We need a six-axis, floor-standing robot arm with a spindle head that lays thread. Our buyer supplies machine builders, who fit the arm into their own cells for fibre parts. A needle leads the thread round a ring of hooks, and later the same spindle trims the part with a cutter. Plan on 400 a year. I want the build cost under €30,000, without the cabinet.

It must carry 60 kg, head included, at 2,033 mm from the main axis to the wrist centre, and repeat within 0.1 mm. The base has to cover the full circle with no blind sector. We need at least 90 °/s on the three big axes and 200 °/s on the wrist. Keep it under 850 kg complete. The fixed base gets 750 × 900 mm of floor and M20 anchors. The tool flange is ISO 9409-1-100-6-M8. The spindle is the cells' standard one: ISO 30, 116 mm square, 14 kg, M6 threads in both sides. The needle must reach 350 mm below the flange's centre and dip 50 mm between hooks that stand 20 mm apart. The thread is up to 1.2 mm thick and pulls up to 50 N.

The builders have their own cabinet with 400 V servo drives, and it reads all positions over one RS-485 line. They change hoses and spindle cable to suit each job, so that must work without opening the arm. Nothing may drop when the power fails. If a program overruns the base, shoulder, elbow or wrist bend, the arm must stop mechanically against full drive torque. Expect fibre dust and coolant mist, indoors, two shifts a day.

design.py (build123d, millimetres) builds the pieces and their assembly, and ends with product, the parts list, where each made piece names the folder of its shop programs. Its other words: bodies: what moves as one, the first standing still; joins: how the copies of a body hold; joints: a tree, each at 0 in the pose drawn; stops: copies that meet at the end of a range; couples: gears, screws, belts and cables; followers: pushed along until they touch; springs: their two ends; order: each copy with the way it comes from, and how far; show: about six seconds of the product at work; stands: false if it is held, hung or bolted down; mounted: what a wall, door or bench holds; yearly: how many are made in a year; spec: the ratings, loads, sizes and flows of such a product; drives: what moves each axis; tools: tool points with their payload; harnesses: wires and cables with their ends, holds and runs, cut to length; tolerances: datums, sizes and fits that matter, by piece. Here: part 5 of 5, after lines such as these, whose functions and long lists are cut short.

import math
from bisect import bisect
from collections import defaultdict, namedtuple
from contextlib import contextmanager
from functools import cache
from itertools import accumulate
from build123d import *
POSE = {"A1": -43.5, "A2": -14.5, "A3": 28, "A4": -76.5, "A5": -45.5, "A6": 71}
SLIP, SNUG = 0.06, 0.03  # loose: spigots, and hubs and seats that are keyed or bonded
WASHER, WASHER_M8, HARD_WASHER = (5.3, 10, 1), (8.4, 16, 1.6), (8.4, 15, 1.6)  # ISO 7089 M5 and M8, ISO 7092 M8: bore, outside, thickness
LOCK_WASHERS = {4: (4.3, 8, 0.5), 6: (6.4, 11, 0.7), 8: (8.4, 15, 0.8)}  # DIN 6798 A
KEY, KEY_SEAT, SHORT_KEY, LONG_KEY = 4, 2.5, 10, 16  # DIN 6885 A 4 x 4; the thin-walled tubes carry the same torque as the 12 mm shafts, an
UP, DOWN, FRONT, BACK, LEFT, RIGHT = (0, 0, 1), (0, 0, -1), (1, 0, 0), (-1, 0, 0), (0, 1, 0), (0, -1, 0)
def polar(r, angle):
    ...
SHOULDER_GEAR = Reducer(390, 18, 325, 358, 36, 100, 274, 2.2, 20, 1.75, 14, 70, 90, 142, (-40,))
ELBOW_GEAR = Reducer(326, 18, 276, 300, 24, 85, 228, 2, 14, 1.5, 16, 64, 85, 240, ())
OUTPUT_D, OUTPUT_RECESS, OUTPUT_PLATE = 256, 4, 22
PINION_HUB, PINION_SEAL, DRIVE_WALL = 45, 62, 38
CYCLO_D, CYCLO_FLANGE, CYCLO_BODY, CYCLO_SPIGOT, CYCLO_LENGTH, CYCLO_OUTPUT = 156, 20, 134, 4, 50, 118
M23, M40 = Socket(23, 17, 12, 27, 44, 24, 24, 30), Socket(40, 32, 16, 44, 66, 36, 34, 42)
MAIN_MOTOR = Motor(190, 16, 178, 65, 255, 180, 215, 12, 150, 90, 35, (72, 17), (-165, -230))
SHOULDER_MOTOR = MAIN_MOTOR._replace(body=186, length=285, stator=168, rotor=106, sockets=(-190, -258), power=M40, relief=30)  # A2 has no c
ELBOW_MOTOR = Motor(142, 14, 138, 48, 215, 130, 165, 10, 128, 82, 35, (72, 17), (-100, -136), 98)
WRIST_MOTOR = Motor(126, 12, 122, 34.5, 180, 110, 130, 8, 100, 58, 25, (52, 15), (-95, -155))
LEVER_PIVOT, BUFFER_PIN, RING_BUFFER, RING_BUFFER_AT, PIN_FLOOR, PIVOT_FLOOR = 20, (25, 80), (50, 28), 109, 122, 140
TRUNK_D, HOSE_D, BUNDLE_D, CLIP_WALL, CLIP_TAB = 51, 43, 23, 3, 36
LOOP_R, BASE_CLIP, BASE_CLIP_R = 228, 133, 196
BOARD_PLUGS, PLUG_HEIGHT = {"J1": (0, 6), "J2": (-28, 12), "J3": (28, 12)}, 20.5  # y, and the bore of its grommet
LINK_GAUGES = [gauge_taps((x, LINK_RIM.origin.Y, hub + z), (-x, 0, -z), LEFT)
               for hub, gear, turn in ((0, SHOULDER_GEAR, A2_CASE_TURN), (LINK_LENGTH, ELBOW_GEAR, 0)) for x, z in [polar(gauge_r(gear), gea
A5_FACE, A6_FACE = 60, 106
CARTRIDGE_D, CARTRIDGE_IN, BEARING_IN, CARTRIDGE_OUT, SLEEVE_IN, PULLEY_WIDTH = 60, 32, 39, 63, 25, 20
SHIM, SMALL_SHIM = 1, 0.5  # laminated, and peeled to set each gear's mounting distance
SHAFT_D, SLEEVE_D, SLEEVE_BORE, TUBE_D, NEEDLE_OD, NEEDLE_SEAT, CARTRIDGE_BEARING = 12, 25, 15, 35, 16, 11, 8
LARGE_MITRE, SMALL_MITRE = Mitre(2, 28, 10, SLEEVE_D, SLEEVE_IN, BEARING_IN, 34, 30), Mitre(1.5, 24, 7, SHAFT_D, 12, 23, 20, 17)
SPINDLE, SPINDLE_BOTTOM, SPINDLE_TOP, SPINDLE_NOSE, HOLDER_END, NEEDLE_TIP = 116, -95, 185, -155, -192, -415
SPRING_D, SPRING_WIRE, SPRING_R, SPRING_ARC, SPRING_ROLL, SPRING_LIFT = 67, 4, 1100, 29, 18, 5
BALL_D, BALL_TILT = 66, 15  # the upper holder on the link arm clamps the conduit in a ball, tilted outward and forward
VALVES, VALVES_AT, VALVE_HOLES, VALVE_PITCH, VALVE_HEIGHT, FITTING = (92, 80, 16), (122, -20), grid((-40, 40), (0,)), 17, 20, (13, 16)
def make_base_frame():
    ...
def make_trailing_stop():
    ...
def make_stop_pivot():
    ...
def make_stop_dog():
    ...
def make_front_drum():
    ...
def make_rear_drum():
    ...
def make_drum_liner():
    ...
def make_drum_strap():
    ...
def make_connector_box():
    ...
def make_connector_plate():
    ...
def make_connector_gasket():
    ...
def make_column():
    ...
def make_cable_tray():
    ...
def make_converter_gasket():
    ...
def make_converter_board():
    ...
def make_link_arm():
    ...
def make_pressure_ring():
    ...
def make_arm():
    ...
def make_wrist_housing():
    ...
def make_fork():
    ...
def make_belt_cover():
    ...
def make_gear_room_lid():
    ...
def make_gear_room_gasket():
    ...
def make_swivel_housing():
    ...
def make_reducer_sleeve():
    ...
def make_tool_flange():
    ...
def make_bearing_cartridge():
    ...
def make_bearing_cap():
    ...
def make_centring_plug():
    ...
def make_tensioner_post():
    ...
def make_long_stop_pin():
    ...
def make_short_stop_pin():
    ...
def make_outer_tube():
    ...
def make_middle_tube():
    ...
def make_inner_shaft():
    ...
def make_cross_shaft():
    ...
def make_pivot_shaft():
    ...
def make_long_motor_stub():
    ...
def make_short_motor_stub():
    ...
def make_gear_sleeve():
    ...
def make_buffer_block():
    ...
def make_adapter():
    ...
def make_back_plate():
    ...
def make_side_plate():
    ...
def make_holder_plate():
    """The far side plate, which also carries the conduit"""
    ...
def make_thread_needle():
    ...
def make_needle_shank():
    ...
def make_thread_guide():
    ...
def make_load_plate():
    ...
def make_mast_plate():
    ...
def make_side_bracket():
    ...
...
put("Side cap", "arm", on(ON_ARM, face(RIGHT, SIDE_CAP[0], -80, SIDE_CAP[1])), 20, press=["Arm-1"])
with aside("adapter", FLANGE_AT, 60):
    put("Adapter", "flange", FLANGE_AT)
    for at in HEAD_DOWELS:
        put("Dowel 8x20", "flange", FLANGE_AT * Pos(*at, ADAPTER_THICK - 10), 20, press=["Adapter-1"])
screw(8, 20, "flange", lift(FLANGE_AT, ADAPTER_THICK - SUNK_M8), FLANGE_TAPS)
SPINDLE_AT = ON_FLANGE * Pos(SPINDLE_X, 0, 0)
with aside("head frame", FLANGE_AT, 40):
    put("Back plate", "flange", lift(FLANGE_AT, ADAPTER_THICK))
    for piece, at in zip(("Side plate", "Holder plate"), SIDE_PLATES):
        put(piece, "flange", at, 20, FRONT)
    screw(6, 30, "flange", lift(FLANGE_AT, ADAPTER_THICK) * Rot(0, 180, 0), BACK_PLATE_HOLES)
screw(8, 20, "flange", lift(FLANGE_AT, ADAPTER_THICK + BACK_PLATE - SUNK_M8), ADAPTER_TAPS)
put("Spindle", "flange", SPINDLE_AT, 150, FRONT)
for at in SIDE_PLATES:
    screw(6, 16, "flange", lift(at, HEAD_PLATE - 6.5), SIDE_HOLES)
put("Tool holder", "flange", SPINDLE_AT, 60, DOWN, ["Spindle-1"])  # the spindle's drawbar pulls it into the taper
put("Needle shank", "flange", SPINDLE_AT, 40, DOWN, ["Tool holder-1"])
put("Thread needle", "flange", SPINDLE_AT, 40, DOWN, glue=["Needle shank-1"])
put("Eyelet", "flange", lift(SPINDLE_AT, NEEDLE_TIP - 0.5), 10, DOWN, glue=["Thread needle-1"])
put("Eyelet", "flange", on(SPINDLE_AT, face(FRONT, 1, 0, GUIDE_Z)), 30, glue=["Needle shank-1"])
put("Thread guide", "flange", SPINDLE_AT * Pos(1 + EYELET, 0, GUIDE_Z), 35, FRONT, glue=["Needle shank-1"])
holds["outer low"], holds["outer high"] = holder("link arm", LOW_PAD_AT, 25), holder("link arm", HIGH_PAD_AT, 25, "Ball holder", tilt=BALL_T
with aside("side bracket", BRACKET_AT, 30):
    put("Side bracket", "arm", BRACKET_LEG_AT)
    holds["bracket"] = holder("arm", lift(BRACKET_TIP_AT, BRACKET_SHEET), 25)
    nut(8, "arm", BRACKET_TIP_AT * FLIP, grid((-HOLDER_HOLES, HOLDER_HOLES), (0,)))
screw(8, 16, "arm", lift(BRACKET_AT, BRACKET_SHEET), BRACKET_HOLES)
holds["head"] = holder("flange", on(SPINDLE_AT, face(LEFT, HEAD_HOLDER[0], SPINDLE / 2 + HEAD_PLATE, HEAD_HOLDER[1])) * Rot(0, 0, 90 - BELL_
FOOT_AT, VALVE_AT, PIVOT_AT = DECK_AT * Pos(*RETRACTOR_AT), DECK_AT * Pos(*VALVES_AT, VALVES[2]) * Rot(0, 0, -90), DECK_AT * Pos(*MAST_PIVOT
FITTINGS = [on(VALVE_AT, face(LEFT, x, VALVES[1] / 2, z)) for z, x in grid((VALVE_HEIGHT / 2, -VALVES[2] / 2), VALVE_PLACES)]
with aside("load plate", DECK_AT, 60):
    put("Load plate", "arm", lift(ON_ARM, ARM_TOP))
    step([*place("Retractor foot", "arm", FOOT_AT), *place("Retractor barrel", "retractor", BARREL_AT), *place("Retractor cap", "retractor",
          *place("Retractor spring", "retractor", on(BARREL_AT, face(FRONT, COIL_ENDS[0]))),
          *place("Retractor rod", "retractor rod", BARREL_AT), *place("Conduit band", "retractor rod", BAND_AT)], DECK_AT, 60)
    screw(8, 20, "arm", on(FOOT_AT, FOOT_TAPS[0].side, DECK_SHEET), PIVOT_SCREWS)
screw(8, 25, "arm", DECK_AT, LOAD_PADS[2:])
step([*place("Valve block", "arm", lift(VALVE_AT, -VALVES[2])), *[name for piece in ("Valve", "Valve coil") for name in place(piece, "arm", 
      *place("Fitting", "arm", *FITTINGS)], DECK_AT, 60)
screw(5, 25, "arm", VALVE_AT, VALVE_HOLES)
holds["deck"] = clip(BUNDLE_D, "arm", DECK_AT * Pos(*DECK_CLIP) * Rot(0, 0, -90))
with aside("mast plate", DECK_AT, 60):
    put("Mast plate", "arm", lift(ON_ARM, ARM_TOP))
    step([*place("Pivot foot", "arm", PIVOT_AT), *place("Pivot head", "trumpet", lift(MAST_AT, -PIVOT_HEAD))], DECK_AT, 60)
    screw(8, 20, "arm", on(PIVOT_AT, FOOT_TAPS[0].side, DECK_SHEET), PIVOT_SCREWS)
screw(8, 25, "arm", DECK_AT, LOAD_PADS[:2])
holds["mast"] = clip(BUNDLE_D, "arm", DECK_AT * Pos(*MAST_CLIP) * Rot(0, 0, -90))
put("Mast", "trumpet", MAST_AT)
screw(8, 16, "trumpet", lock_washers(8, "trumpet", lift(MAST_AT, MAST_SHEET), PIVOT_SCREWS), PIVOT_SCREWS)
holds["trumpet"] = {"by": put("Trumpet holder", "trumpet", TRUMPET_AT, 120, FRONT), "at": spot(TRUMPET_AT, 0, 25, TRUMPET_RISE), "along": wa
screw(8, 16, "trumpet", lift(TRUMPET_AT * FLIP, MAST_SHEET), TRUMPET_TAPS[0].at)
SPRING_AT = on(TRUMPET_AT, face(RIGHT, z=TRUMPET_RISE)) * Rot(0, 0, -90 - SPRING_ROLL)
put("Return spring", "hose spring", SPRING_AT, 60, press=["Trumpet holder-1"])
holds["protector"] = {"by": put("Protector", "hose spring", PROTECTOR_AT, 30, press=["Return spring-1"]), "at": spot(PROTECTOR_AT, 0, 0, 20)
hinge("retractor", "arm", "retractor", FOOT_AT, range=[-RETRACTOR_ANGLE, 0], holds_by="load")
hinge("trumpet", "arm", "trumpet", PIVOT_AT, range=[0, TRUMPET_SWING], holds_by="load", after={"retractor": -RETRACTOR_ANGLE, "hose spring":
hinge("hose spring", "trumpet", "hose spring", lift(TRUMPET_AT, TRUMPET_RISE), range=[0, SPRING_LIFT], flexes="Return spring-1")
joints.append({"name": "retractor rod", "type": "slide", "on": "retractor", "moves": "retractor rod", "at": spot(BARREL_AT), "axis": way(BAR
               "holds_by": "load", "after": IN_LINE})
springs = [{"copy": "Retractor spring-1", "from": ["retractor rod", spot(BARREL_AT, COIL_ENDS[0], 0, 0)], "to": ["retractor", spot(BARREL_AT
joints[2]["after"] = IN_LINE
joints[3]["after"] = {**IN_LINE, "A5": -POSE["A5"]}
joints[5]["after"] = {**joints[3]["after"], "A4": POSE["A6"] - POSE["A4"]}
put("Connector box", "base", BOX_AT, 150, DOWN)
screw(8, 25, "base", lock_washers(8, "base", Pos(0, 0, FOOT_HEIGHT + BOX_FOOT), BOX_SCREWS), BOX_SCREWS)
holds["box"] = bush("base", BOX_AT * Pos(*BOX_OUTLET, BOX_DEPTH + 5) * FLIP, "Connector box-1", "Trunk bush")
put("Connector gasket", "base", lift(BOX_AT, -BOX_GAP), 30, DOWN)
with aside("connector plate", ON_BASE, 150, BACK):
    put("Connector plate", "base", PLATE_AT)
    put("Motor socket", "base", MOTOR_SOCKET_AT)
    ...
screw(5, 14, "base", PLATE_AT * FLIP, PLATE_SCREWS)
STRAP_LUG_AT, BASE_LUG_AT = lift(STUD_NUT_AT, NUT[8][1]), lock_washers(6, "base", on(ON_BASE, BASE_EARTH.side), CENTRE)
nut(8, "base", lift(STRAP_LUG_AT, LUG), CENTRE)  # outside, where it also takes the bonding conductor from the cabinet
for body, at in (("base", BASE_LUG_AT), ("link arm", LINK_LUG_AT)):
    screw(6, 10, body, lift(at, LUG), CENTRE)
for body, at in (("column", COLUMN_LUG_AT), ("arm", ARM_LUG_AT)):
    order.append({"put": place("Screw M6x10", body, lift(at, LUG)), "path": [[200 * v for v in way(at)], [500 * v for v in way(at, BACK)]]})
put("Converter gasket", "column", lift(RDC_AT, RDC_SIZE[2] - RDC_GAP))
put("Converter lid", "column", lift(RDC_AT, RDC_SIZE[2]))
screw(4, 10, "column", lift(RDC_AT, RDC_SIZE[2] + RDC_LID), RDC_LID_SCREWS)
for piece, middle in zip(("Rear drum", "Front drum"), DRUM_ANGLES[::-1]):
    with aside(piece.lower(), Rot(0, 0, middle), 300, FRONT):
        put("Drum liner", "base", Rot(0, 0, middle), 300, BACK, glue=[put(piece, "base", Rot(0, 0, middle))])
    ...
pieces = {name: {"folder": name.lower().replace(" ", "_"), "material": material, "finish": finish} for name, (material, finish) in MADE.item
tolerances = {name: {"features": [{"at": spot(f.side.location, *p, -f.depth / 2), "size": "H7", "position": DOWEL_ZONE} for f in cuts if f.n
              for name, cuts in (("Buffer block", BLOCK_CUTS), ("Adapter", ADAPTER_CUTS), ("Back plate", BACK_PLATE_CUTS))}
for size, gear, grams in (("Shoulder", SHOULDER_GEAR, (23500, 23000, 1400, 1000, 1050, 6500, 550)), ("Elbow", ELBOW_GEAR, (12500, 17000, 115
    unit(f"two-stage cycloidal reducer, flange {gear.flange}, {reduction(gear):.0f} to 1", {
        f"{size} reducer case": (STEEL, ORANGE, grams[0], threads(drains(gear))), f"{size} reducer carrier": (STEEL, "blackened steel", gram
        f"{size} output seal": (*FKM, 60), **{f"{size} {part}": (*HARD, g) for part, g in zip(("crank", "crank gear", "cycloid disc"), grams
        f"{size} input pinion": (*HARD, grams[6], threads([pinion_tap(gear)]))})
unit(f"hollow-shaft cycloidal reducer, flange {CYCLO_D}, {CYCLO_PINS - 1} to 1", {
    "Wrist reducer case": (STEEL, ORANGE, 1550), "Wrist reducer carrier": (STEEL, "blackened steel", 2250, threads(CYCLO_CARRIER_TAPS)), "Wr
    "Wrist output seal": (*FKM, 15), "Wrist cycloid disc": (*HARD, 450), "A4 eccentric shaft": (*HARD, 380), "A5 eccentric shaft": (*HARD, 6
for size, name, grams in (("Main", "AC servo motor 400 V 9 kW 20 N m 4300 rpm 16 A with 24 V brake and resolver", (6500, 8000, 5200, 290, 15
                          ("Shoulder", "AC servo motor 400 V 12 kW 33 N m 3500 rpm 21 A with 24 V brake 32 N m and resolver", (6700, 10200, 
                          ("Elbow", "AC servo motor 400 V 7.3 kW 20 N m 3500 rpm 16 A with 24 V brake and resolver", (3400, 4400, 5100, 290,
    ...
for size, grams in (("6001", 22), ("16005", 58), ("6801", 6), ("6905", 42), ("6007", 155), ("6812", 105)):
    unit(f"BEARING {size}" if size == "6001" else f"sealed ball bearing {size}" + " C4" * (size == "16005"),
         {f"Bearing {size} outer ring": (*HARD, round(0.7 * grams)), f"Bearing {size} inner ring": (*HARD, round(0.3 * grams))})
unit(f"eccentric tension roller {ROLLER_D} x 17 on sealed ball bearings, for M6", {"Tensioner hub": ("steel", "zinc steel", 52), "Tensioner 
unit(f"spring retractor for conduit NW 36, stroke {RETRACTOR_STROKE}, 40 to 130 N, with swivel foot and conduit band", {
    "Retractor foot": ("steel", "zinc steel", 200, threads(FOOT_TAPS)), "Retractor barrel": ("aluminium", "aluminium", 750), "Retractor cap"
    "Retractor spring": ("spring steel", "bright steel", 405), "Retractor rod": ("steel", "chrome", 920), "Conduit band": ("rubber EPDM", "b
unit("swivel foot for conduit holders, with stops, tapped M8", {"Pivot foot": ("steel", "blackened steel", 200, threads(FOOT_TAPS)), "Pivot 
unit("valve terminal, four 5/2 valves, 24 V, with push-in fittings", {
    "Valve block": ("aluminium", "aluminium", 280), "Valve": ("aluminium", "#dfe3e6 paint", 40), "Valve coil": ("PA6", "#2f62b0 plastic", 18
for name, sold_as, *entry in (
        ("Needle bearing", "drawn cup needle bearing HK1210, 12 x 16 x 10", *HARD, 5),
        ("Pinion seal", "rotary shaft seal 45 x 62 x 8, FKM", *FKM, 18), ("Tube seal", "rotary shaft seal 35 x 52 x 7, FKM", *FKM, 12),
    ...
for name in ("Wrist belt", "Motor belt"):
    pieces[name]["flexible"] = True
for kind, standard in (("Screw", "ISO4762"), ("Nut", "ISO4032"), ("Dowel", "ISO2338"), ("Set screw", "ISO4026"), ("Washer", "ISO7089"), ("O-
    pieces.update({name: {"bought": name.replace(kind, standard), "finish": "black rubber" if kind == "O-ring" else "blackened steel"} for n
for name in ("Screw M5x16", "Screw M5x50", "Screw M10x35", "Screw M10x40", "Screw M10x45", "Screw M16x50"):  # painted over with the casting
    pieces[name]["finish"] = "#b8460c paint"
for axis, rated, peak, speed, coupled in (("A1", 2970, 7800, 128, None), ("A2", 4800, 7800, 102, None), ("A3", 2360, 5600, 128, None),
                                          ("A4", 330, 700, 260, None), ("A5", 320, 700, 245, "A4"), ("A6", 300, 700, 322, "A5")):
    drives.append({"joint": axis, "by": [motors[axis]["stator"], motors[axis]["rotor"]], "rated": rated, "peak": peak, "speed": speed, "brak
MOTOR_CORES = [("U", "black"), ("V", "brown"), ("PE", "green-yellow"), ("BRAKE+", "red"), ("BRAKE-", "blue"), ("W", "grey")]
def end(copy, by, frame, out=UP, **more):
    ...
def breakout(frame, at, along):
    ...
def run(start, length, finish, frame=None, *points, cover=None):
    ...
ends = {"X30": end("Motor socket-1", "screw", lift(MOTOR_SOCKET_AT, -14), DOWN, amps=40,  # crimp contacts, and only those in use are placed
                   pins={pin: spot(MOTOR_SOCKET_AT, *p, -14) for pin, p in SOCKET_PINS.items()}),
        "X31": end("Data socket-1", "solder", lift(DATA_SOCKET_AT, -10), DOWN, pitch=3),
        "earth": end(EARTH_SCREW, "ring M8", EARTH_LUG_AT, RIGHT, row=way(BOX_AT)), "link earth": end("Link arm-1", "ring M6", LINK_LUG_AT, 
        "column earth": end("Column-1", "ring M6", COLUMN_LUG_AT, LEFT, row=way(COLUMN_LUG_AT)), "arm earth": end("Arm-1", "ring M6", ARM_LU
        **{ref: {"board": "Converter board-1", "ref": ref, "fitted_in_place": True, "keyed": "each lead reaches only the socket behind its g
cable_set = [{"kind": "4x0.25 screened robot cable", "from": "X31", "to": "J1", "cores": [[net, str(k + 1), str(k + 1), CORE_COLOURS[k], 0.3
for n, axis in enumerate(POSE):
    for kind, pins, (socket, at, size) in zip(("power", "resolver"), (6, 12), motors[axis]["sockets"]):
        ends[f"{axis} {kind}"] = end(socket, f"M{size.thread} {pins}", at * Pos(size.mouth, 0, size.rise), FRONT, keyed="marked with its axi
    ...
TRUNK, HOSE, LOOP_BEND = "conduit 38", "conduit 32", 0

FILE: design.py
A1_LOOP = [*[(*polar(LOOP_R, a), 65) for a in range(BASE_CLIP - 35, LOOP_BEND, -35)], *[(*polar(r, LOOP_BEND - a), z) for r, a, z in ((222, 5, 68), (212, 38, 125), (204, 54, 263), (220, 36, 402), (LOOP_R, 5, 458), (LOOP_R, -40, 460))]]
robot_cables = {
    "name": "Cable set", "after": "@connector plate", "ends": ends, "cables": cable_set,
    "wires": [["PE", f"X30.PE{pin}", f"{lug}.1", "4 mm2 green-yellow flex"] for pin, lug in enumerate(("earth", "column earth", "link earth", "arm earth"), 7)],
    "holds": {**{name: holds.pop(name) for name in ("box", "base", "under tray", "tray rear", "tray side", "link low", "link high", "arm right", "arm left", "arm clip", *[f"{ref} grommet" for ref in BOARD_PLUGS])},
              "slot": breakout(ON_COLUMN, (*polar(246, 184), 501), (0.03, -1, 0.45)),
              "column": breakout(ON_COLUMN, (-268, 70, 643), (0, 1, 0.15)),
              "box top": {"tie": "Converter box-1", **breakout(on(RDC_AT, TIE_BRIDGE), (0, 0, 15), FRONT)},
              "tail": breakout(ON_ARM, (-170, 180, 285), (-1, 0.2, 0)), "A4 leads": breakout(ON_ARM, (-365, 255, 40), (0, -0.3, -1))},
    "runs": [run("X30", 90, "box"), run("X31", 145, "box"), run("earth", 220, "box"), run("box", 220, "base", cover=TRUNK), run("base", 1507, "under tray", ON_BASE, *A1_LOOP, cover=TRUNK),
             run("under tray", 261, "slot", ON_COLUMN, (*polar(233, 152), 463), cover=TRUNK), run("slot", 175, "tray rear", cover=HOSE), run("tray rear", 237, "tray side", cover=HOSE),
             run("tray side", 700, "link low", ON_COLUMN, (180, -295, 525), (315, -325, 640), (340, -315, 810), cover=HOSE),
             run("link low", 576, "link high", cover=HOSE),
             run("link high", 660, "arm right", ON_LINK, (5, -325, 820), (70, -375, 895), (190, -345, 870), (240, -220, 805), cover="spiral"),
             run("arm right", 160, "arm left", cover=HOSE), run("arm left", 385, "arm clip", ON_ARM, (205, 190, 105), cover=HOSE), run("arm clip", 206, "tail", cover=HOSE),
             run("slot", 285, "column", ON_COLUMN, (-249, -55, 545), (-255, -53, 605), (-261, -3, 640), cover="spiral"), run("column", 431, "box top", ON_COLUMN, (-160, 232, 720), cover="spiral"),
             run("tail", 410, "A4 leads", ON_ARM, (-325, 275, 220), cover="spiral"),
             run("column", 275, "column earth", ON_COLUMN, (-205, 100, 630), (-172, 62, 552)), run("link low", 260, "link earth"), run("tail", 135, "arm earth"),
             *[lead for ref in BOARD_PLUGS for lead in (run("column", 256, f"{ref} grommet"), run(f"{ref} grommet", 36, ref))],
             *[run(start, length, f"{axis} {kind}") for axis, start, lengths in (("A1", "column", (320, 340)), ("A2", "box top", (400, 340)), ("A3", "arm left", (215, 260)),
                                                                                 ("A4", "A4 leads", (225, 230)), ("A5", "tail", (175, 230)), ("A6", "tail", (160, 220)))
               for kind, length in zip(("power", "resolver"), lengths)]]}

PACK = "conduit 36"
WRIST_BOW = [(300, -380, 310), (365, -325, 300), (350, -200, 265), (350, -80, 250), (375, 40, 290), (385, 185, 355), (495, 320, 375), (695, 325, 315), (825, 240, 215), (880, 270, 240)]
PORTS = dict(zip(("coolant in", "coolant out", "blow-off", "tool release", "sealing air"),
                 [SPINDLE_AT * Pos(*p, z) for ports, z in ((SPINDLE_PORTS, SPINDLE_TOP + PORT_HEIGHT), (BOX_PORTS, BOX_PORT_TOP)) for p in ports]))
dress_pack = {
    "name": "Dress pack",

    "ends": {"cell": {"by": "open", "body": "column", "at": spot(ON_COLUMN, 400, 310, 150), "out": UP},  # from here it trails over the floor as A1 turns
             "spindle": end("Spindle-1", "lead", on(SPINDLE_AT, SPINDLE_GLAND)), **{name: end("Spindle-1", "fitting", at) for name, at in PORTS.items() if name != "blow-off"},
             "valve coils": end("Valve block-1", "lead", VALVE_AT * Pos(VALVES[0] / 2, 15, -VALVES[2] / 2), FRONT),
             **{name: end(f"Fitting-{k}", "fitting", lift(FITTINGS[k - 1], FITTING[1])) for name, k in (("release valve", 1), ("sealing valve", 2), ("valve air", 7))}},
    "holds": {**holds, **{name: {"by": "tape", "on": "Spindle-1", **breakout(SPINDLE_AT, at, along)} for name, at, along in (("riser", (68, 54, 165), UP), ("port block", (87, 45, 182), (0.45, 0, 1)))}},
    "runs": [run("cell", 605, "under barrel", ON_COLUMN, (400, 290, 425), (400, 220, 545), cover="sleeve"),
             run("under barrel", 960, "outer low", ON_COLUMN, (400, -89, 555), (400, -245, 540), (400, -371, 602), (395, -452, 724), (335, -455, 916), cover=PACK),
             run("outer low", 423, "outer high", cover=PACK),
             run("outer high", 910, "bracket", ON_ARM, (80, -485, -50), (330, -615, 45), (420, -545, 105), (430, -390, 140), cover=PACK),
             run("bracket", 510, "deck", ON_ARM, (314, -175, 143), (305, -130, 195), (255, -108, 235), (232, -72, 288), (212, 0, 303), (170, 58, 290), cover="ties"),
             run("deck", 232, "mast", cover="ties"),
             run("mast", 420, "trumpet", ON_ARM, (-250, 90, 295), (-340, 65, 345), (-360, 0, 378), cover="grey sleeve"),
             run("trumpet", 602, "protector", SPRING_AT, (SPRING_R * (1 - math.cos(math.radians(SPRING_ARC / 2))), 0, SPRING_R * math.sin(math.radians(SPRING_ARC / 2))), cover=PACK),
             run("protector", 1410, "head", ON_ARM, *WRIST_BOW, cover=PACK),
             run("deck", 205, "release valve", ON_ARM, (165, 64, 275), (208, 50, 278), (212, 15, 283), cover="blue sleeve"),
             run("deck", 255, "sealing valve", ON_ARM, (175, 76, 272), (228, 50, 275), (228, 2, 280), cover="blue sleeve"),
             run("bracket", 350, "valve air", ON_ARM, (318, -170, 125), (312, -115, 170), (265, -88, 230), (245, -58, 268), (222, -31, 268), cover="blue sleeve"),
             run("bracket", 335, "valve coils", ON_ARM, (310, -172, 160), (280, -145, 210), (215, -115, 245), (150, -100, 264)),
             run("head", 172, "spindle", SPINDLE_AT, (82, 133, 92), (86, 118, 55), (80, 88, 29)), run("head", 150, "riser", SPINDLE_AT, (84, 115, 108), (82, 78, 125), cover="ties"),
             run("head", 175, "port block", SPINDLE_AT, (94, 118, 108), (92, 70, 128), (83, 47, 158)),
             run("port block", 335, "tool release", SPINDLE_AT, (118, 42, 235), (142, 32, 295), (128, 18, 340), (98, 5, 315), (78, 0, 260), cover="blue sleeve"),
             *[run("riser", length, name, SPINDLE_AT, *points, cover=f"{colour} sleeve") for name, length, colour, points in (
                 ("coolant in", 395, "white", [(78, 58, 230), (84, 52, 300), (74, 20, 352), (50, -15, 330), (32, -28, 265)]),
                 ("coolant out", 325, "white", [(72, 70, 230), (74, 76, 285), (56, 50, 322), (34, 15, 290)]),
                 ("sealing air", 195, "blue", [(55, 52, 215), (42, 45, 258), (56, 34, 282), (73, 30, 255)]))]],
    "cables": [{"kind": "4x1.5 screened robot cable 600 V", "colour": "grey", "from": "cell", "to": "spindle",
                "cores": [[core, core, core, colour, 11 * (core != "PE")] for core, colour in MOTOR_CORES if "BRAKE" not in core]},
               {"kind": "6x0.14 robot cable", "from": "cell", "to": "valve coils", "amps": 0.3},
               *[{"kind": "white PU hose 10x8", "colour": "white", "d": 10, "from": "cell", "to": port} for port in ("coolant in", "coolant out")],
               *[{"kind": "PU hose 6x4", "colour": "blue", "d": 6, "from": a, "to": b} for a, b in (("cell", "valve air"), ("sealing valve", "sealing air"), ("release valve", "tool release"))]]}
blow_off = {
    "name": "Blow-off hose",
    "ends": {"port": end("Spindle-1", "fitting", PORTS["blow-off"] * Pos(0, -7, -8), RIGHT, row=way(SPINDLE_AT)),
             "nose": end("Spindle-1", "fitting", SPINDLE_AT * Rot(0, 0, -60) * Pos(35, 0, SPINDLE_NOSE + 17), FRONT)},
    "holds": {"side": {"by": "tape", "on": "Spindle-1", **breakout(SPINDLE_AT, (SPINDLE / 2 + 4, -TERMINAL_BOX[1] / 2 - 4, 40), UP)}},
    "runs": [run("port", 185, "side", SPINDLE_AT, (74, -60, 192), (64, -62, 145), (62, -53, 95)), run("side", 215, "nose", SPINDLE_AT, (62, -52, -70), (54, -55, -108), (36, -52, -133))],
    "cables": [{"kind": "white PU hose 6x4", "colour": "white", "d": 6, "from": "port", "to": "nose"}]}
earth_strap = {
    "name": "Earth strap", "ends": {"stud": end(EARTH_SCREW, "ring M8", STRAP_LUG_AT, RIGHT, row=way(STRAP_LUG_AT)), "base": end("Base frame-1", "ring M6", BASE_LUG_AT, BACK, row=UP)},
    "runs": [run("stud", 220, "base")], "wires": [["PE", "stud.1", "base.1", "6 mm2 green-yellow flex"]]}
harnesses = [robot_cables, earth_strap, dress_pack, blow_off]


def copies(name, part):
    return [at * part for at in places[name]]


if __name__ == "__main__":
    assembly = Compound(children=[
        *copies("Base frame", make_base_frame()),  # Base frame
        *copies("Front drum", make_front_drum()),  # Front drum
        *copies("Rear drum", make_rear_drum()),  # Rear drum
        *copies("Drum strap", make_drum_strap()),  # Drum strap
        *copies("Connector box", make_connector_box()),  # Connector box
        *copies("Column", make_column()),  # Column
        *copies("Cable tray", make_cable_tray()),  # Cable tray
        *copies("Converter board", make_converter_board()),  # Converter board
        *copies("Converter lid", make_converter_lid()),  # Converter lid
        *copies("Link arm", make_link_arm()),  # Link arm
        *copies("Arm", make_arm()),  # Arm
        *copies("Buffer block", make_buffer_block()),  # Buffer block
        *copies("Long stop pin", make_long_stop_pin()),  # Long stop pin
        *copies("Wrist housing", make_wrist_housing()),  # Wrist housing
        *copies("Fork", make_fork()),  # Fork
        *copies("Belt cover", make_belt_cover()),  # Belt cover
        *copies("Gear room lid", make_gear_room_lid()),  # Gear room lid
        *copies("Swivel housing", make_swivel_housing()),  # Swivel housing
        *copies("Bearing cartridge", make_bearing_cartridge()),  # Bearing cartridge
        *copies("Bearing cap", make_bearing_cap()),  # Bearing cap
        *copies("Centring plug", make_centring_plug()),  # Centring plug
        *copies("Tool flange", make_tool_flange()),  # Tool flange
        *copies("Outer tube", make_outer_tube()),  # Outer tube
        *copies("Middle tube", make_middle_tube()),  # Middle tube
        *copies("Inner shaft", make_inner_shaft()),  # Inner shaft
        *copies("Cross shaft", make_cross_shaft()),  # Cross shaft
        *copies("Pivot shaft", make_pivot_shaft()),  # Pivot shaft
        *copies("Long motor stub", make_long_motor_stub()),  # Long motor stub
        *copies("Short motor stub", make_short_motor_stub()),  # Short motor stub
        *copies("Gear sleeve", make_gear_sleeve()),  # Gear sleeve
        *copies("Adapter", make_adapter()),  # Adapter
        *copies("Back plate", make_back_plate()),  # Back plate
        *copies("Side plate", make_side_plate()),  # Side plate
        *copies("Holder plate", make_holder_plate()),  # Holder plate
        *copies("Thread needle", make_thread_needle()),  # Thread needle
        *copies("Thread guide", make_thread_guide()),  # Thread guide
        *copies("Load plate", make_load_plate()),  # Load plate
        *copies("Side bracket", make_side_bracket()),  # Side bracket
        *copies("Mast", make_mast()),  # Mast
        *copies("Mast plate", make_mast_plate()),  # Mast plate
        *copies("Short stop pin", make_short_stop_pin()),  # Short stop pin
        *copies("Tensioner post", make_tensioner_post()),  # Tensioner post
        *copies("Gear room gasket", make_gear_room_gasket()),  # Gear room gasket
        *copies("Converter gasket", make_converter_gasket()),  # Converter gasket
        *copies("Connector plate", make_connector_plate()),  # Connector plate
        *copies("Connector gasket", make_connector_gasket()),  # Connector gasket
        *copies("Pressure ring", make_pressure_ring()),  # Pressure ring
        *copies("Needle shank", make_needle_shank()),  # Needle shank
        *copies("Trailing stop", make_trailing_stop()),  # Trailing stop
        *copies("Stop dog", make_stop_dog()),  # Stop dog
        *copies("Stop pivot", make_stop_pivot()),  # Stop pivot
        *copies("Reducer sleeve", make_reducer_sleeve()),  # Reducer sleeve
        *copies("Drum liner", make_drum_liner()),  # Drum liner
        *copies("Shoulder reducer case", make_reducer_case(SHOULDER_GEAR)),  # Shoulder reducer case
        *copies("Shoulder reducer carrier", make_reducer_carrier(SHOULDER_GEAR)),  # Shoulder reducer carrier
        *copies("Shoulder main bearing", make_main_bearing(SHOULDER_GEAR)),  # Shoulder main bearing
        *copies("Shoulder output seal", make_seal(OUTPUT_D, OUTPUT_D + 12, 8)),  # Shoulder output seal
        *copies("Shoulder crank", make_crank(SHOULDER_GEAR)),  # Shoulder crank
        *copies("Shoulder crank gear", make_crank_gear(SHOULDER_GEAR)),  # Shoulder crank gear
        *copies("Shoulder cycloid disc", make_cycloid_disc(SHOULDER_GEAR)),  # Shoulder cycloid disc
        *copies("Shoulder input pinion", make_input_pinion(SHOULDER_GEAR)),  # Shoulder input pinion
        *copies("Elbow reducer case", make_reducer_case(ELBOW_GEAR)),  # Elbow reducer case
        *copies("Elbow reducer carrier", make_reducer_carrier(ELBOW_GEAR)),  # Elbow reducer carrier
        *copies("Elbow main bearing", make_main_bearing(ELBOW_GEAR)),  # Elbow main bearing
        *copies("Elbow output seal", make_seal(OUTPUT_D, OUTPUT_D + 12, 8)),  # Elbow output seal
        *copies("Elbow crank", make_crank(ELBOW_GEAR)),  # Elbow crank
        *copies("Elbow crank gear", make_crank_gear(ELBOW_GEAR)),  # Elbow crank gear
        *copies("Elbow cycloid disc", make_cycloid_disc(ELBOW_GEAR)),  # Elbow cycloid disc
        *copies("Elbow input pinion", make_input_pinion(ELBOW_GEAR)),  # Elbow input pinion
        *copies("Wrist reducer case", make_wrist_reducer_case()),  # Wrist reducer case
        *copies("Wrist reducer carrier", make_wrist_reducer_carrier()),  # Wrist reducer carrier
        *copies("Wrist main bearing", ring(126, 108.1, 0, 7)),  # Wrist main bearing
        *copies("Wrist output seal", make_seal(CYCLO_OUTPUT, 126, 5)),  # Wrist output seal
        *copies("Wrist cycloid disc", make_wrist_disc()),  # Wrist cycloid disc
        *copies("A4 eccentric shaft", make_eccentric_shaft(TUBE_D, -4)),  # A4 eccentric shaft
        *copies("A5 eccentric shaft", make_eccentric_shaft(SHAFT_D, -4)),  # A5 eccentric shaft
        *copies("A6 eccentric shaft", make_eccentric_shaft(SLEEVE_D, CARTRIDGE_OUT + 1 - A6_FACE)),  # A6 eccentric shaft
        *copies("Main motor housing", make_motor_housing(MAIN_MOTOR)),  # Main motor housing
        *copies("Main motor stator", make_stator(MAIN_MOTOR)),  # Main motor stator
        *copies("Main motor rotor", make_rotor(MAIN_MOTOR)),  # Main motor rotor
        *copies("Main motor bearing", make_motor_bearing(MAIN_MOTOR)),  # Main motor bearing
        *copies("Main motor brake", make_brake(MAIN_MOTOR)),  # Main motor brake
        *copies("Main motor resolver", make_resolver(MAIN_MOTOR)),  # Main motor resolver
        *copies("Main motor socket", make_angle_socket()),  # Main motor socket
        *copies("Shoulder motor housing", make_motor_housing(SHOULDER_MOTOR)),  # Shoulder motor housing
        *copies("Shoulder motor stator", make_stator(SHOULDER_MOTOR)),  # Shoulder motor stator
        *copies("Shoulder motor rotor", make_rotor(SHOULDER_MOTOR)),  # Shoulder motor rotor
        *copies("Shoulder motor bearing", make_motor_bearing(SHOULDER_MOTOR)),  # Shoulder motor bearing
        *copies("Shoulder motor brake", make_brake(SHOULDER_MOTOR)),  # Shoulder motor brake
        *copies("Shoulder motor resolver", make_resolver(SHOULDER_MOTOR)),  # Shoulder motor resolver
        *copies("Shoulder motor socket", make_angle_socket()),  # Shoulder motor socket
        *copies("Shoulder motor power socket", make_angle_socket(M40)),  # Shoulder motor power socket
        *copies("Elbow motor housing", make_motor_housing(ELBOW_MOTOR)),  # Elbow motor housing
        *copies("Elbow motor stator", make_stator(ELBOW_MOTOR)),  # Elbow motor stator
        *copies("Elbow motor rotor", make_rotor(ELBOW_MOTOR)),  # Elbow motor rotor
        *copies("Elbow motor bearing", make_motor_bearing(ELBOW_MOTOR)),  # Elbow motor bearing
        *copies("Elbow motor brake", make_brake(ELBOW_MOTOR)),  # Elbow motor brake
        *copies("Elbow motor resolver", make_resolver(ELBOW_MOTOR)),  # Elbow motor resolver
        *copies("Elbow motor socket", make_angle_socket()),  # Elbow motor socket
        *copies("Wrist motor housing", make_motor_housing(WRIST_MOTOR)),  # Wrist motor housing
        *copies("Wrist motor stator", make_stator(WRIST_MOTOR)),  # Wrist motor stator
        *copies("Wrist motor rotor", make_rotor(WRIST_MOTOR)),  # Wrist motor rotor
        *copies("Wrist motor bearing", make_motor_bearing(WRIST_MOTOR)),  # Wrist motor bearing
        *copies("Wrist motor brake", make_brake(WRIST_MOTOR)),  # Wrist motor brake
        *copies("Wrist motor resolver", make_resolver(WRIST_MOTOR)),  # Wrist motor resolver
        *copies("Wrist motor socket", make_angle_socket()),  # Wrist motor socket
        *copies("Bearing 6001 outer ring", make_bearing_ring("6001", outer=True)),  # Bearing 6001 outer ring
        *copies("Bearing 6001 inner ring", make_bearing_ring("6001", outer=False)),  # Bearing 6001 inner ring
        *copies("Bearing 16005 outer ring", make_bearing_ring("16005", outer=True)),  # Bearing 16005 outer ring
        *copies("Bearing 16005 inner ring", make_bearing_ring("16005", outer=False)),  # Bearing 16005 inner ring
        *copies("Bearing 6801 outer ring", make_bearing_ring("6801", outer=True)),  # Bearing 6801 outer ring
        *copies("Bearing 6801 inner ring", make_bearing_ring("6801", outer=False)),  # Bearing 6801 inner ring
        *copies("Bearing 6905 outer ring", make_bearing_ring("6905", outer=True)),  # Bearing 6905 outer ring
        *copies("Bearing 6905 inner ring", make_bearing_ring("6905", outer=False)),  # Bearing 6905 inner ring
        *copies("Bearing 6007 outer ring", make_bearing_ring("6007", outer=True)),  # Bearing 6007 outer ring
        *copies("Bearing 6007 inner ring", make_bearing_ring("6007", outer=False)),  # Bearing 6007 inner ring
        *copies("Bearing 6812 outer ring", make_bearing_ring("6812", outer=True)),  # Bearing 6812 outer ring
        *copies("Bearing 6812 inner ring", make_bearing_ring("6812", outer=False)),  # Bearing 6812 inner ring
        *copies("Tensioner hub", make_tensioner_hub()),  # Tensioner hub
        *copies("Tensioner roller", make_tensioner_roller()),  # Tensioner roller
        *copies("Needle bearing", ring(NEEDLE_OD + 0.02, SHAFT_D + 0.04, 0, 10)),  # Needle bearing
        *copies("Pinion seal", make_seal(PINION_HUB, PINION_SEAL, 8)),  # Pinion seal
        *copies("Tube seal", make_seal(TUBE_D, 52, 7)),  # Tube seal
        *copies("Sleeve seal", make_sleeve_seal()),  # Sleeve seal
        *copies("End cap", make_end_cap()),  # End cap
        *copies("Large mitre gear", make_mitre_gear(LARGE_MITRE)),  # Large mitre gear
        *copies("Small mitre gear", make_mitre_gear(SMALL_MITRE)),  # Small mitre gear
        *copies("Motor pulley", make_pulley(SHAFT_D, flange=58)),  # Motor pulley
        *copies("Shaft pulley", make_pulley(SHAFT_D)),  # Shaft pulley
        *copies("Sleeve pulley", make_pulley(SLEEVE_D)),  # Sleeve pulley
        *copies("Tube pulley", make_pulley(TUBE_D)),  # Tube pulley

        *copies("Laminated shim", make_washer(CARTRIDGE_D + 0.2, 65, SHIM)),  # Laminated shim
        *copies("Pinion shim", make_washer(SHAFT_D + 0.1, 14.8, SMALL_SHIM)),  # Pinion shim
        *copies("Circlip 25", make_circlip(25)),  # Circlip 25
        *copies("Circlip 35", make_circlip(35)),  # Circlip 35
        *copies("Steady bush", ring(SLEEVE_BORE - SNUG, SHAFT_D + 0.1, 0, 16)),  # Steady bush
        *copies("Shim ring", make_washer(25.1, 35, 1)),  # Shim ring
        *copies("Hard washer M8", make_washer(*HARD_WASHER)),  # Hard washer M8
        *copies("Large washer", make_washer(5.3, 15, 1)),  # Large washer
        *copies("Wrist belt", make_wrist_belt()),  # Wrist belt
        *copies("Motor belt", make_motor_belt()),  # Motor belt
        *copies("Key 4x4x10", make_key(SHORT_KEY)),  # Key 4x4x10
        *copies("Key 4x4x16", make_key(LONG_KEY)),  # Key 4x4x16
        *copies("Buffer", make_buffer()),  # Buffer
        *copies("Dome buffer", make_dome_buffer()),  # Dome buffer
        *copies("Ring buffer", ring(RING_BUFFER[0], BUFFER_PIN[0] - 0.6, 0, RING_BUFFER[1])),  # Ring buffer
        *copies("Diamond pin", make_diamond_pin()),  # Diamond pin
        *copies("Buffer pin", make_dowel(*BUFFER_PIN)),  # Buffer pin
        *copies("Eyelet", make_eyelet()),  # Eyelet
        *copies("Taper plug", make_taper_plug()),  # Taper plug
        *copies("Collar plug", make_collar_plug()),  # Collar plug
        *copies("Sealing ring", make_washer(10.2, 14, 1)),  # Sealing ring
        *copies("Lock washer M4", make_washer(*LOCK_WASHERS[4])),  # Lock washer M4
        *copies("Lock washer M6", make_washer(*LOCK_WASHERS[6])),  # Lock washer M6
        *copies("Lock washer M8", make_washer(*LOCK_WASHERS[8])),  # Lock washer M8
        *copies("Side cap", make_side_cap()),  # Side cap
        *copies("Zeroing gauge", make_zeroing_gauge()),  # Zeroing gauge
        *copies("Clip 51", make_clip(TRUNK_D)),  # Clip 51
        *copies("Clip 43", make_clip(HOSE_D)),  # Clip 43
        *copies("Clip 23", make_clip(BUNDLE_D)),  # Clip 23
        *copies("Conduit bush", make_conduit_bush(HOSE_D)),  # Conduit bush
        *copies("Trunk bush", make_conduit_bush(TRUNK_D)),  # Trunk bush
        *copies("Grommet 6", make_grommet(6)),  # Grommet 6
        *copies("Grommet 12", make_grommet(12)),  # Grommet 12
        *copies("Bell holder", make_bell_holder()),  # Bell holder
        *copies("Ball holder", make_conduit_holder(BALL_TILT)),  # Ball holder
        *copies("Conduit holder", make_conduit_holder()),  # Conduit holder
        *copies("Trumpet holder", make_trumpet_holder()),  # Trumpet holder
        *copies("Return spring", make_return_spring()),  # Return spring
        *copies("Protector", make_protector()),  # Protector
        *copies("Motor socket", make_motor_socket()),  # Motor socket
        *copies("Data socket", make_data_socket()),  # Data socket
        *copies("Nut M20", make_nut(20)),  # Nut M20
        *copies("Converter box", make_converter_box()),  # Converter box
        *copies("Spindle", make_spindle()),  # Spindle
        *copies("Tool holder", make_tool_holder()),  # Tool holder
        *copies("Valve block", make_valve_block()),  # Valve block
        *copies("Valve", make_valve()),  # Valve
        *copies("Valve coil", make_valve_coil()),  # Valve coil
        *copies("Fitting", make_fitting()),  # Fitting
        *copies("Retractor foot", make_pivot_foot()),  # Retractor foot
        *copies("Pivot foot", make_pivot_foot()),  # Pivot foot
        *copies("Pivot head", make_pivot_head()),  # Pivot head
        *copies("Retractor barrel", make_retractor_barrel()),  # Retractor barrel
        *copies("Retractor spring", make_retractor_spring()),  # Retractor spring
        *copies("Retractor cap", make_retractor_cap()),  # Retractor cap
        *copies("Retractor rod", make_retractor_rod()),  # Retractor rod
        *copies("Conduit band", make_conduit_band()),  # Conduit band
        *copies("Screw M6x12", make_screw(6, 12)),  # Screw M6x12
        *copies("Screw M10x35", make_screw(10, 35)),  # Screw M10x35
        *copies("Screw M8x20", make_screw(8, 20)),  # Screw M8x20
        *copies("Screw M10x40", make_screw(10, 40)),  # Screw M10x40
        *copies("Screw M16x45", make_screw(16, 45)),  # Screw M16x45
        *copies("Screw M12x35", make_screw(12, 35)),  # Screw M12x35
        *copies("Screw M6x16", make_screw(6, 16)),  # Screw M6x16
        *copies("Screw M3x8", make_screw(3, 8)),  # Screw M3x8
        *copies("Screw M12x70", make_screw(12, 70)),  # Screw M12x70
        *copies("Screw M8x35", make_screw(8, 35)),  # Screw M8x35
        *copies("Screw M5x30", make_screw(5, 30)),  # Screw M5x30
        *copies("Screw M8x40", make_screw(8, 40)),  # Screw M8x40
        *copies("Screw M5x10", make_screw(5, 10)),  # Screw M5x10
        *copies("Screw M5x14", make_screw(5, 14)),  # Screw M5x14
        *copies("Screw M5x12", make_screw(5, 12)),  # Screw M5x12
        *copies("Screw M8x30", make_screw(8, 30)),  # Screw M8x30
        *copies("Screw M4x20", make_screw(4, 20)),  # Screw M4x20
        *copies("Screw M6x20", make_screw(6, 20)),  # Screw M6x20
        *copies("Screw M6x40", make_screw(6, 40)),  # Screw M6x40
        *copies("Screw M8x25", make_screw(8, 25)),  # Screw M8x25
        *copies("Screw M6x30", make_screw(6, 30)),  # Screw M6x30
        *copies("Screw M5x16", make_screw(5, 16)),  # Screw M5x16
        *copies("Screw M10x45", make_screw(10, 45)),  # Screw M10x45
        *copies("Screw M10x50", make_screw(10, 50)),  # Screw M10x50
        *copies("Screw M16x50", make_screw(16, 50)),  # Screw M16x50
        *copies("Screw M8x16", make_screw(8, 16)),  # Screw M8x16
        *copies("Screw M5x25", make_screw(5, 25)),  # Screw M5x25
        *copies("Screw M6x10", make_screw(6, 10)),  # Screw M6x10
        *copies("Screw M4x10", make_screw(4, 10)),  # Screw M4x10
        *copies("Screw M6x8", make_screw(6, 8)),  # Screw M6x8
        *copies("Screw M4x12", make_screw(4, 12)),  # Screw M4x12
        *copies("Screw M5x50", make_screw(5, 50)),  # Screw M5x50
        *copies("Screw M10x30", make_screw(10, 30)),  # Screw M10x30
        *copies("Nut M6", make_nut(6)),  # Nut M6
        *copies("Nut M8", make_nut(8)),  # Nut M8
        *copies("Nut M4", make_nut(4)),  # Nut M4
        *copies("Dowel 10x24", make_dowel(10, 24)),  # Dowel 10x24
        *copies("Dowel 8x20", make_dowel(8, 20)),  # Dowel 8x20
        *copies("Set screw M6x6", make_set_screw(6, 6)),  # Set screw M6x6
        *copies("Set screw M4x8", make_set_screw(4, 8)),  # Set screw M4x8
        *copies("Washer M5", make_washer(*WASHER)),  # Washer M5
        *copies("Washer M8", make_washer(*WASHER_M8)),  # Washer M8
        *copies("O-ring 320x3", make_o_ring(320, 3)),  # O-ring 320x3
        *copies("O-ring 271x3", make_o_ring(271, 3)),  # O-ring 271x3
        *copies("O-ring 131.5x1.5", make_o_ring(131.5, 1.5)),  # O-ring 131.5x1.5
    ])

product = {
    "name": "Six-axis industrial robot, 60 kg, with thread-laying spindle head",
    "yearly": 400,
    "pieces": pieces, "bodies": dict(bodies), "joins": joins, "joints": joints, "stops": stops, "followers": followers, "couples": couples, "springs": springs,
    "drives": drives, "harnesses": harnesses, "order": order, "tolerances": tolerances,
    "tools": [{"on": "Tool flange-1", "at": spot(ON_FLANGE), "payload_kg": 60}],
    "stands": False, "mounted": ["Base frame-1"],
    "show": [{"move": dict(zip(POSE, angles)), "seconds": seconds} for *angles, seconds in (
        (20, 8, 6, 34, 10, -34, 0.8), (39, 57, -57, 12, 10, -10, 1.2), (47, 14, 1, 37, 11, -37, 1), (20, 27, -14, 16, 0, -20, 0.7), (42, -3, 15, 42, 16, -40, 0.8),
        (-25, -29, -5, 0, -5, 0, 1.2), (0, 0, 0, 0, 0, 0, 0.8))],
    "spec": {"grams": 695000, "volts": 400, "loads": [{"on": "Tool flange-1", "newtons": 590, "way": DOWN}], "mates": [["Tool flange-1", "PCD 100"]]},
}
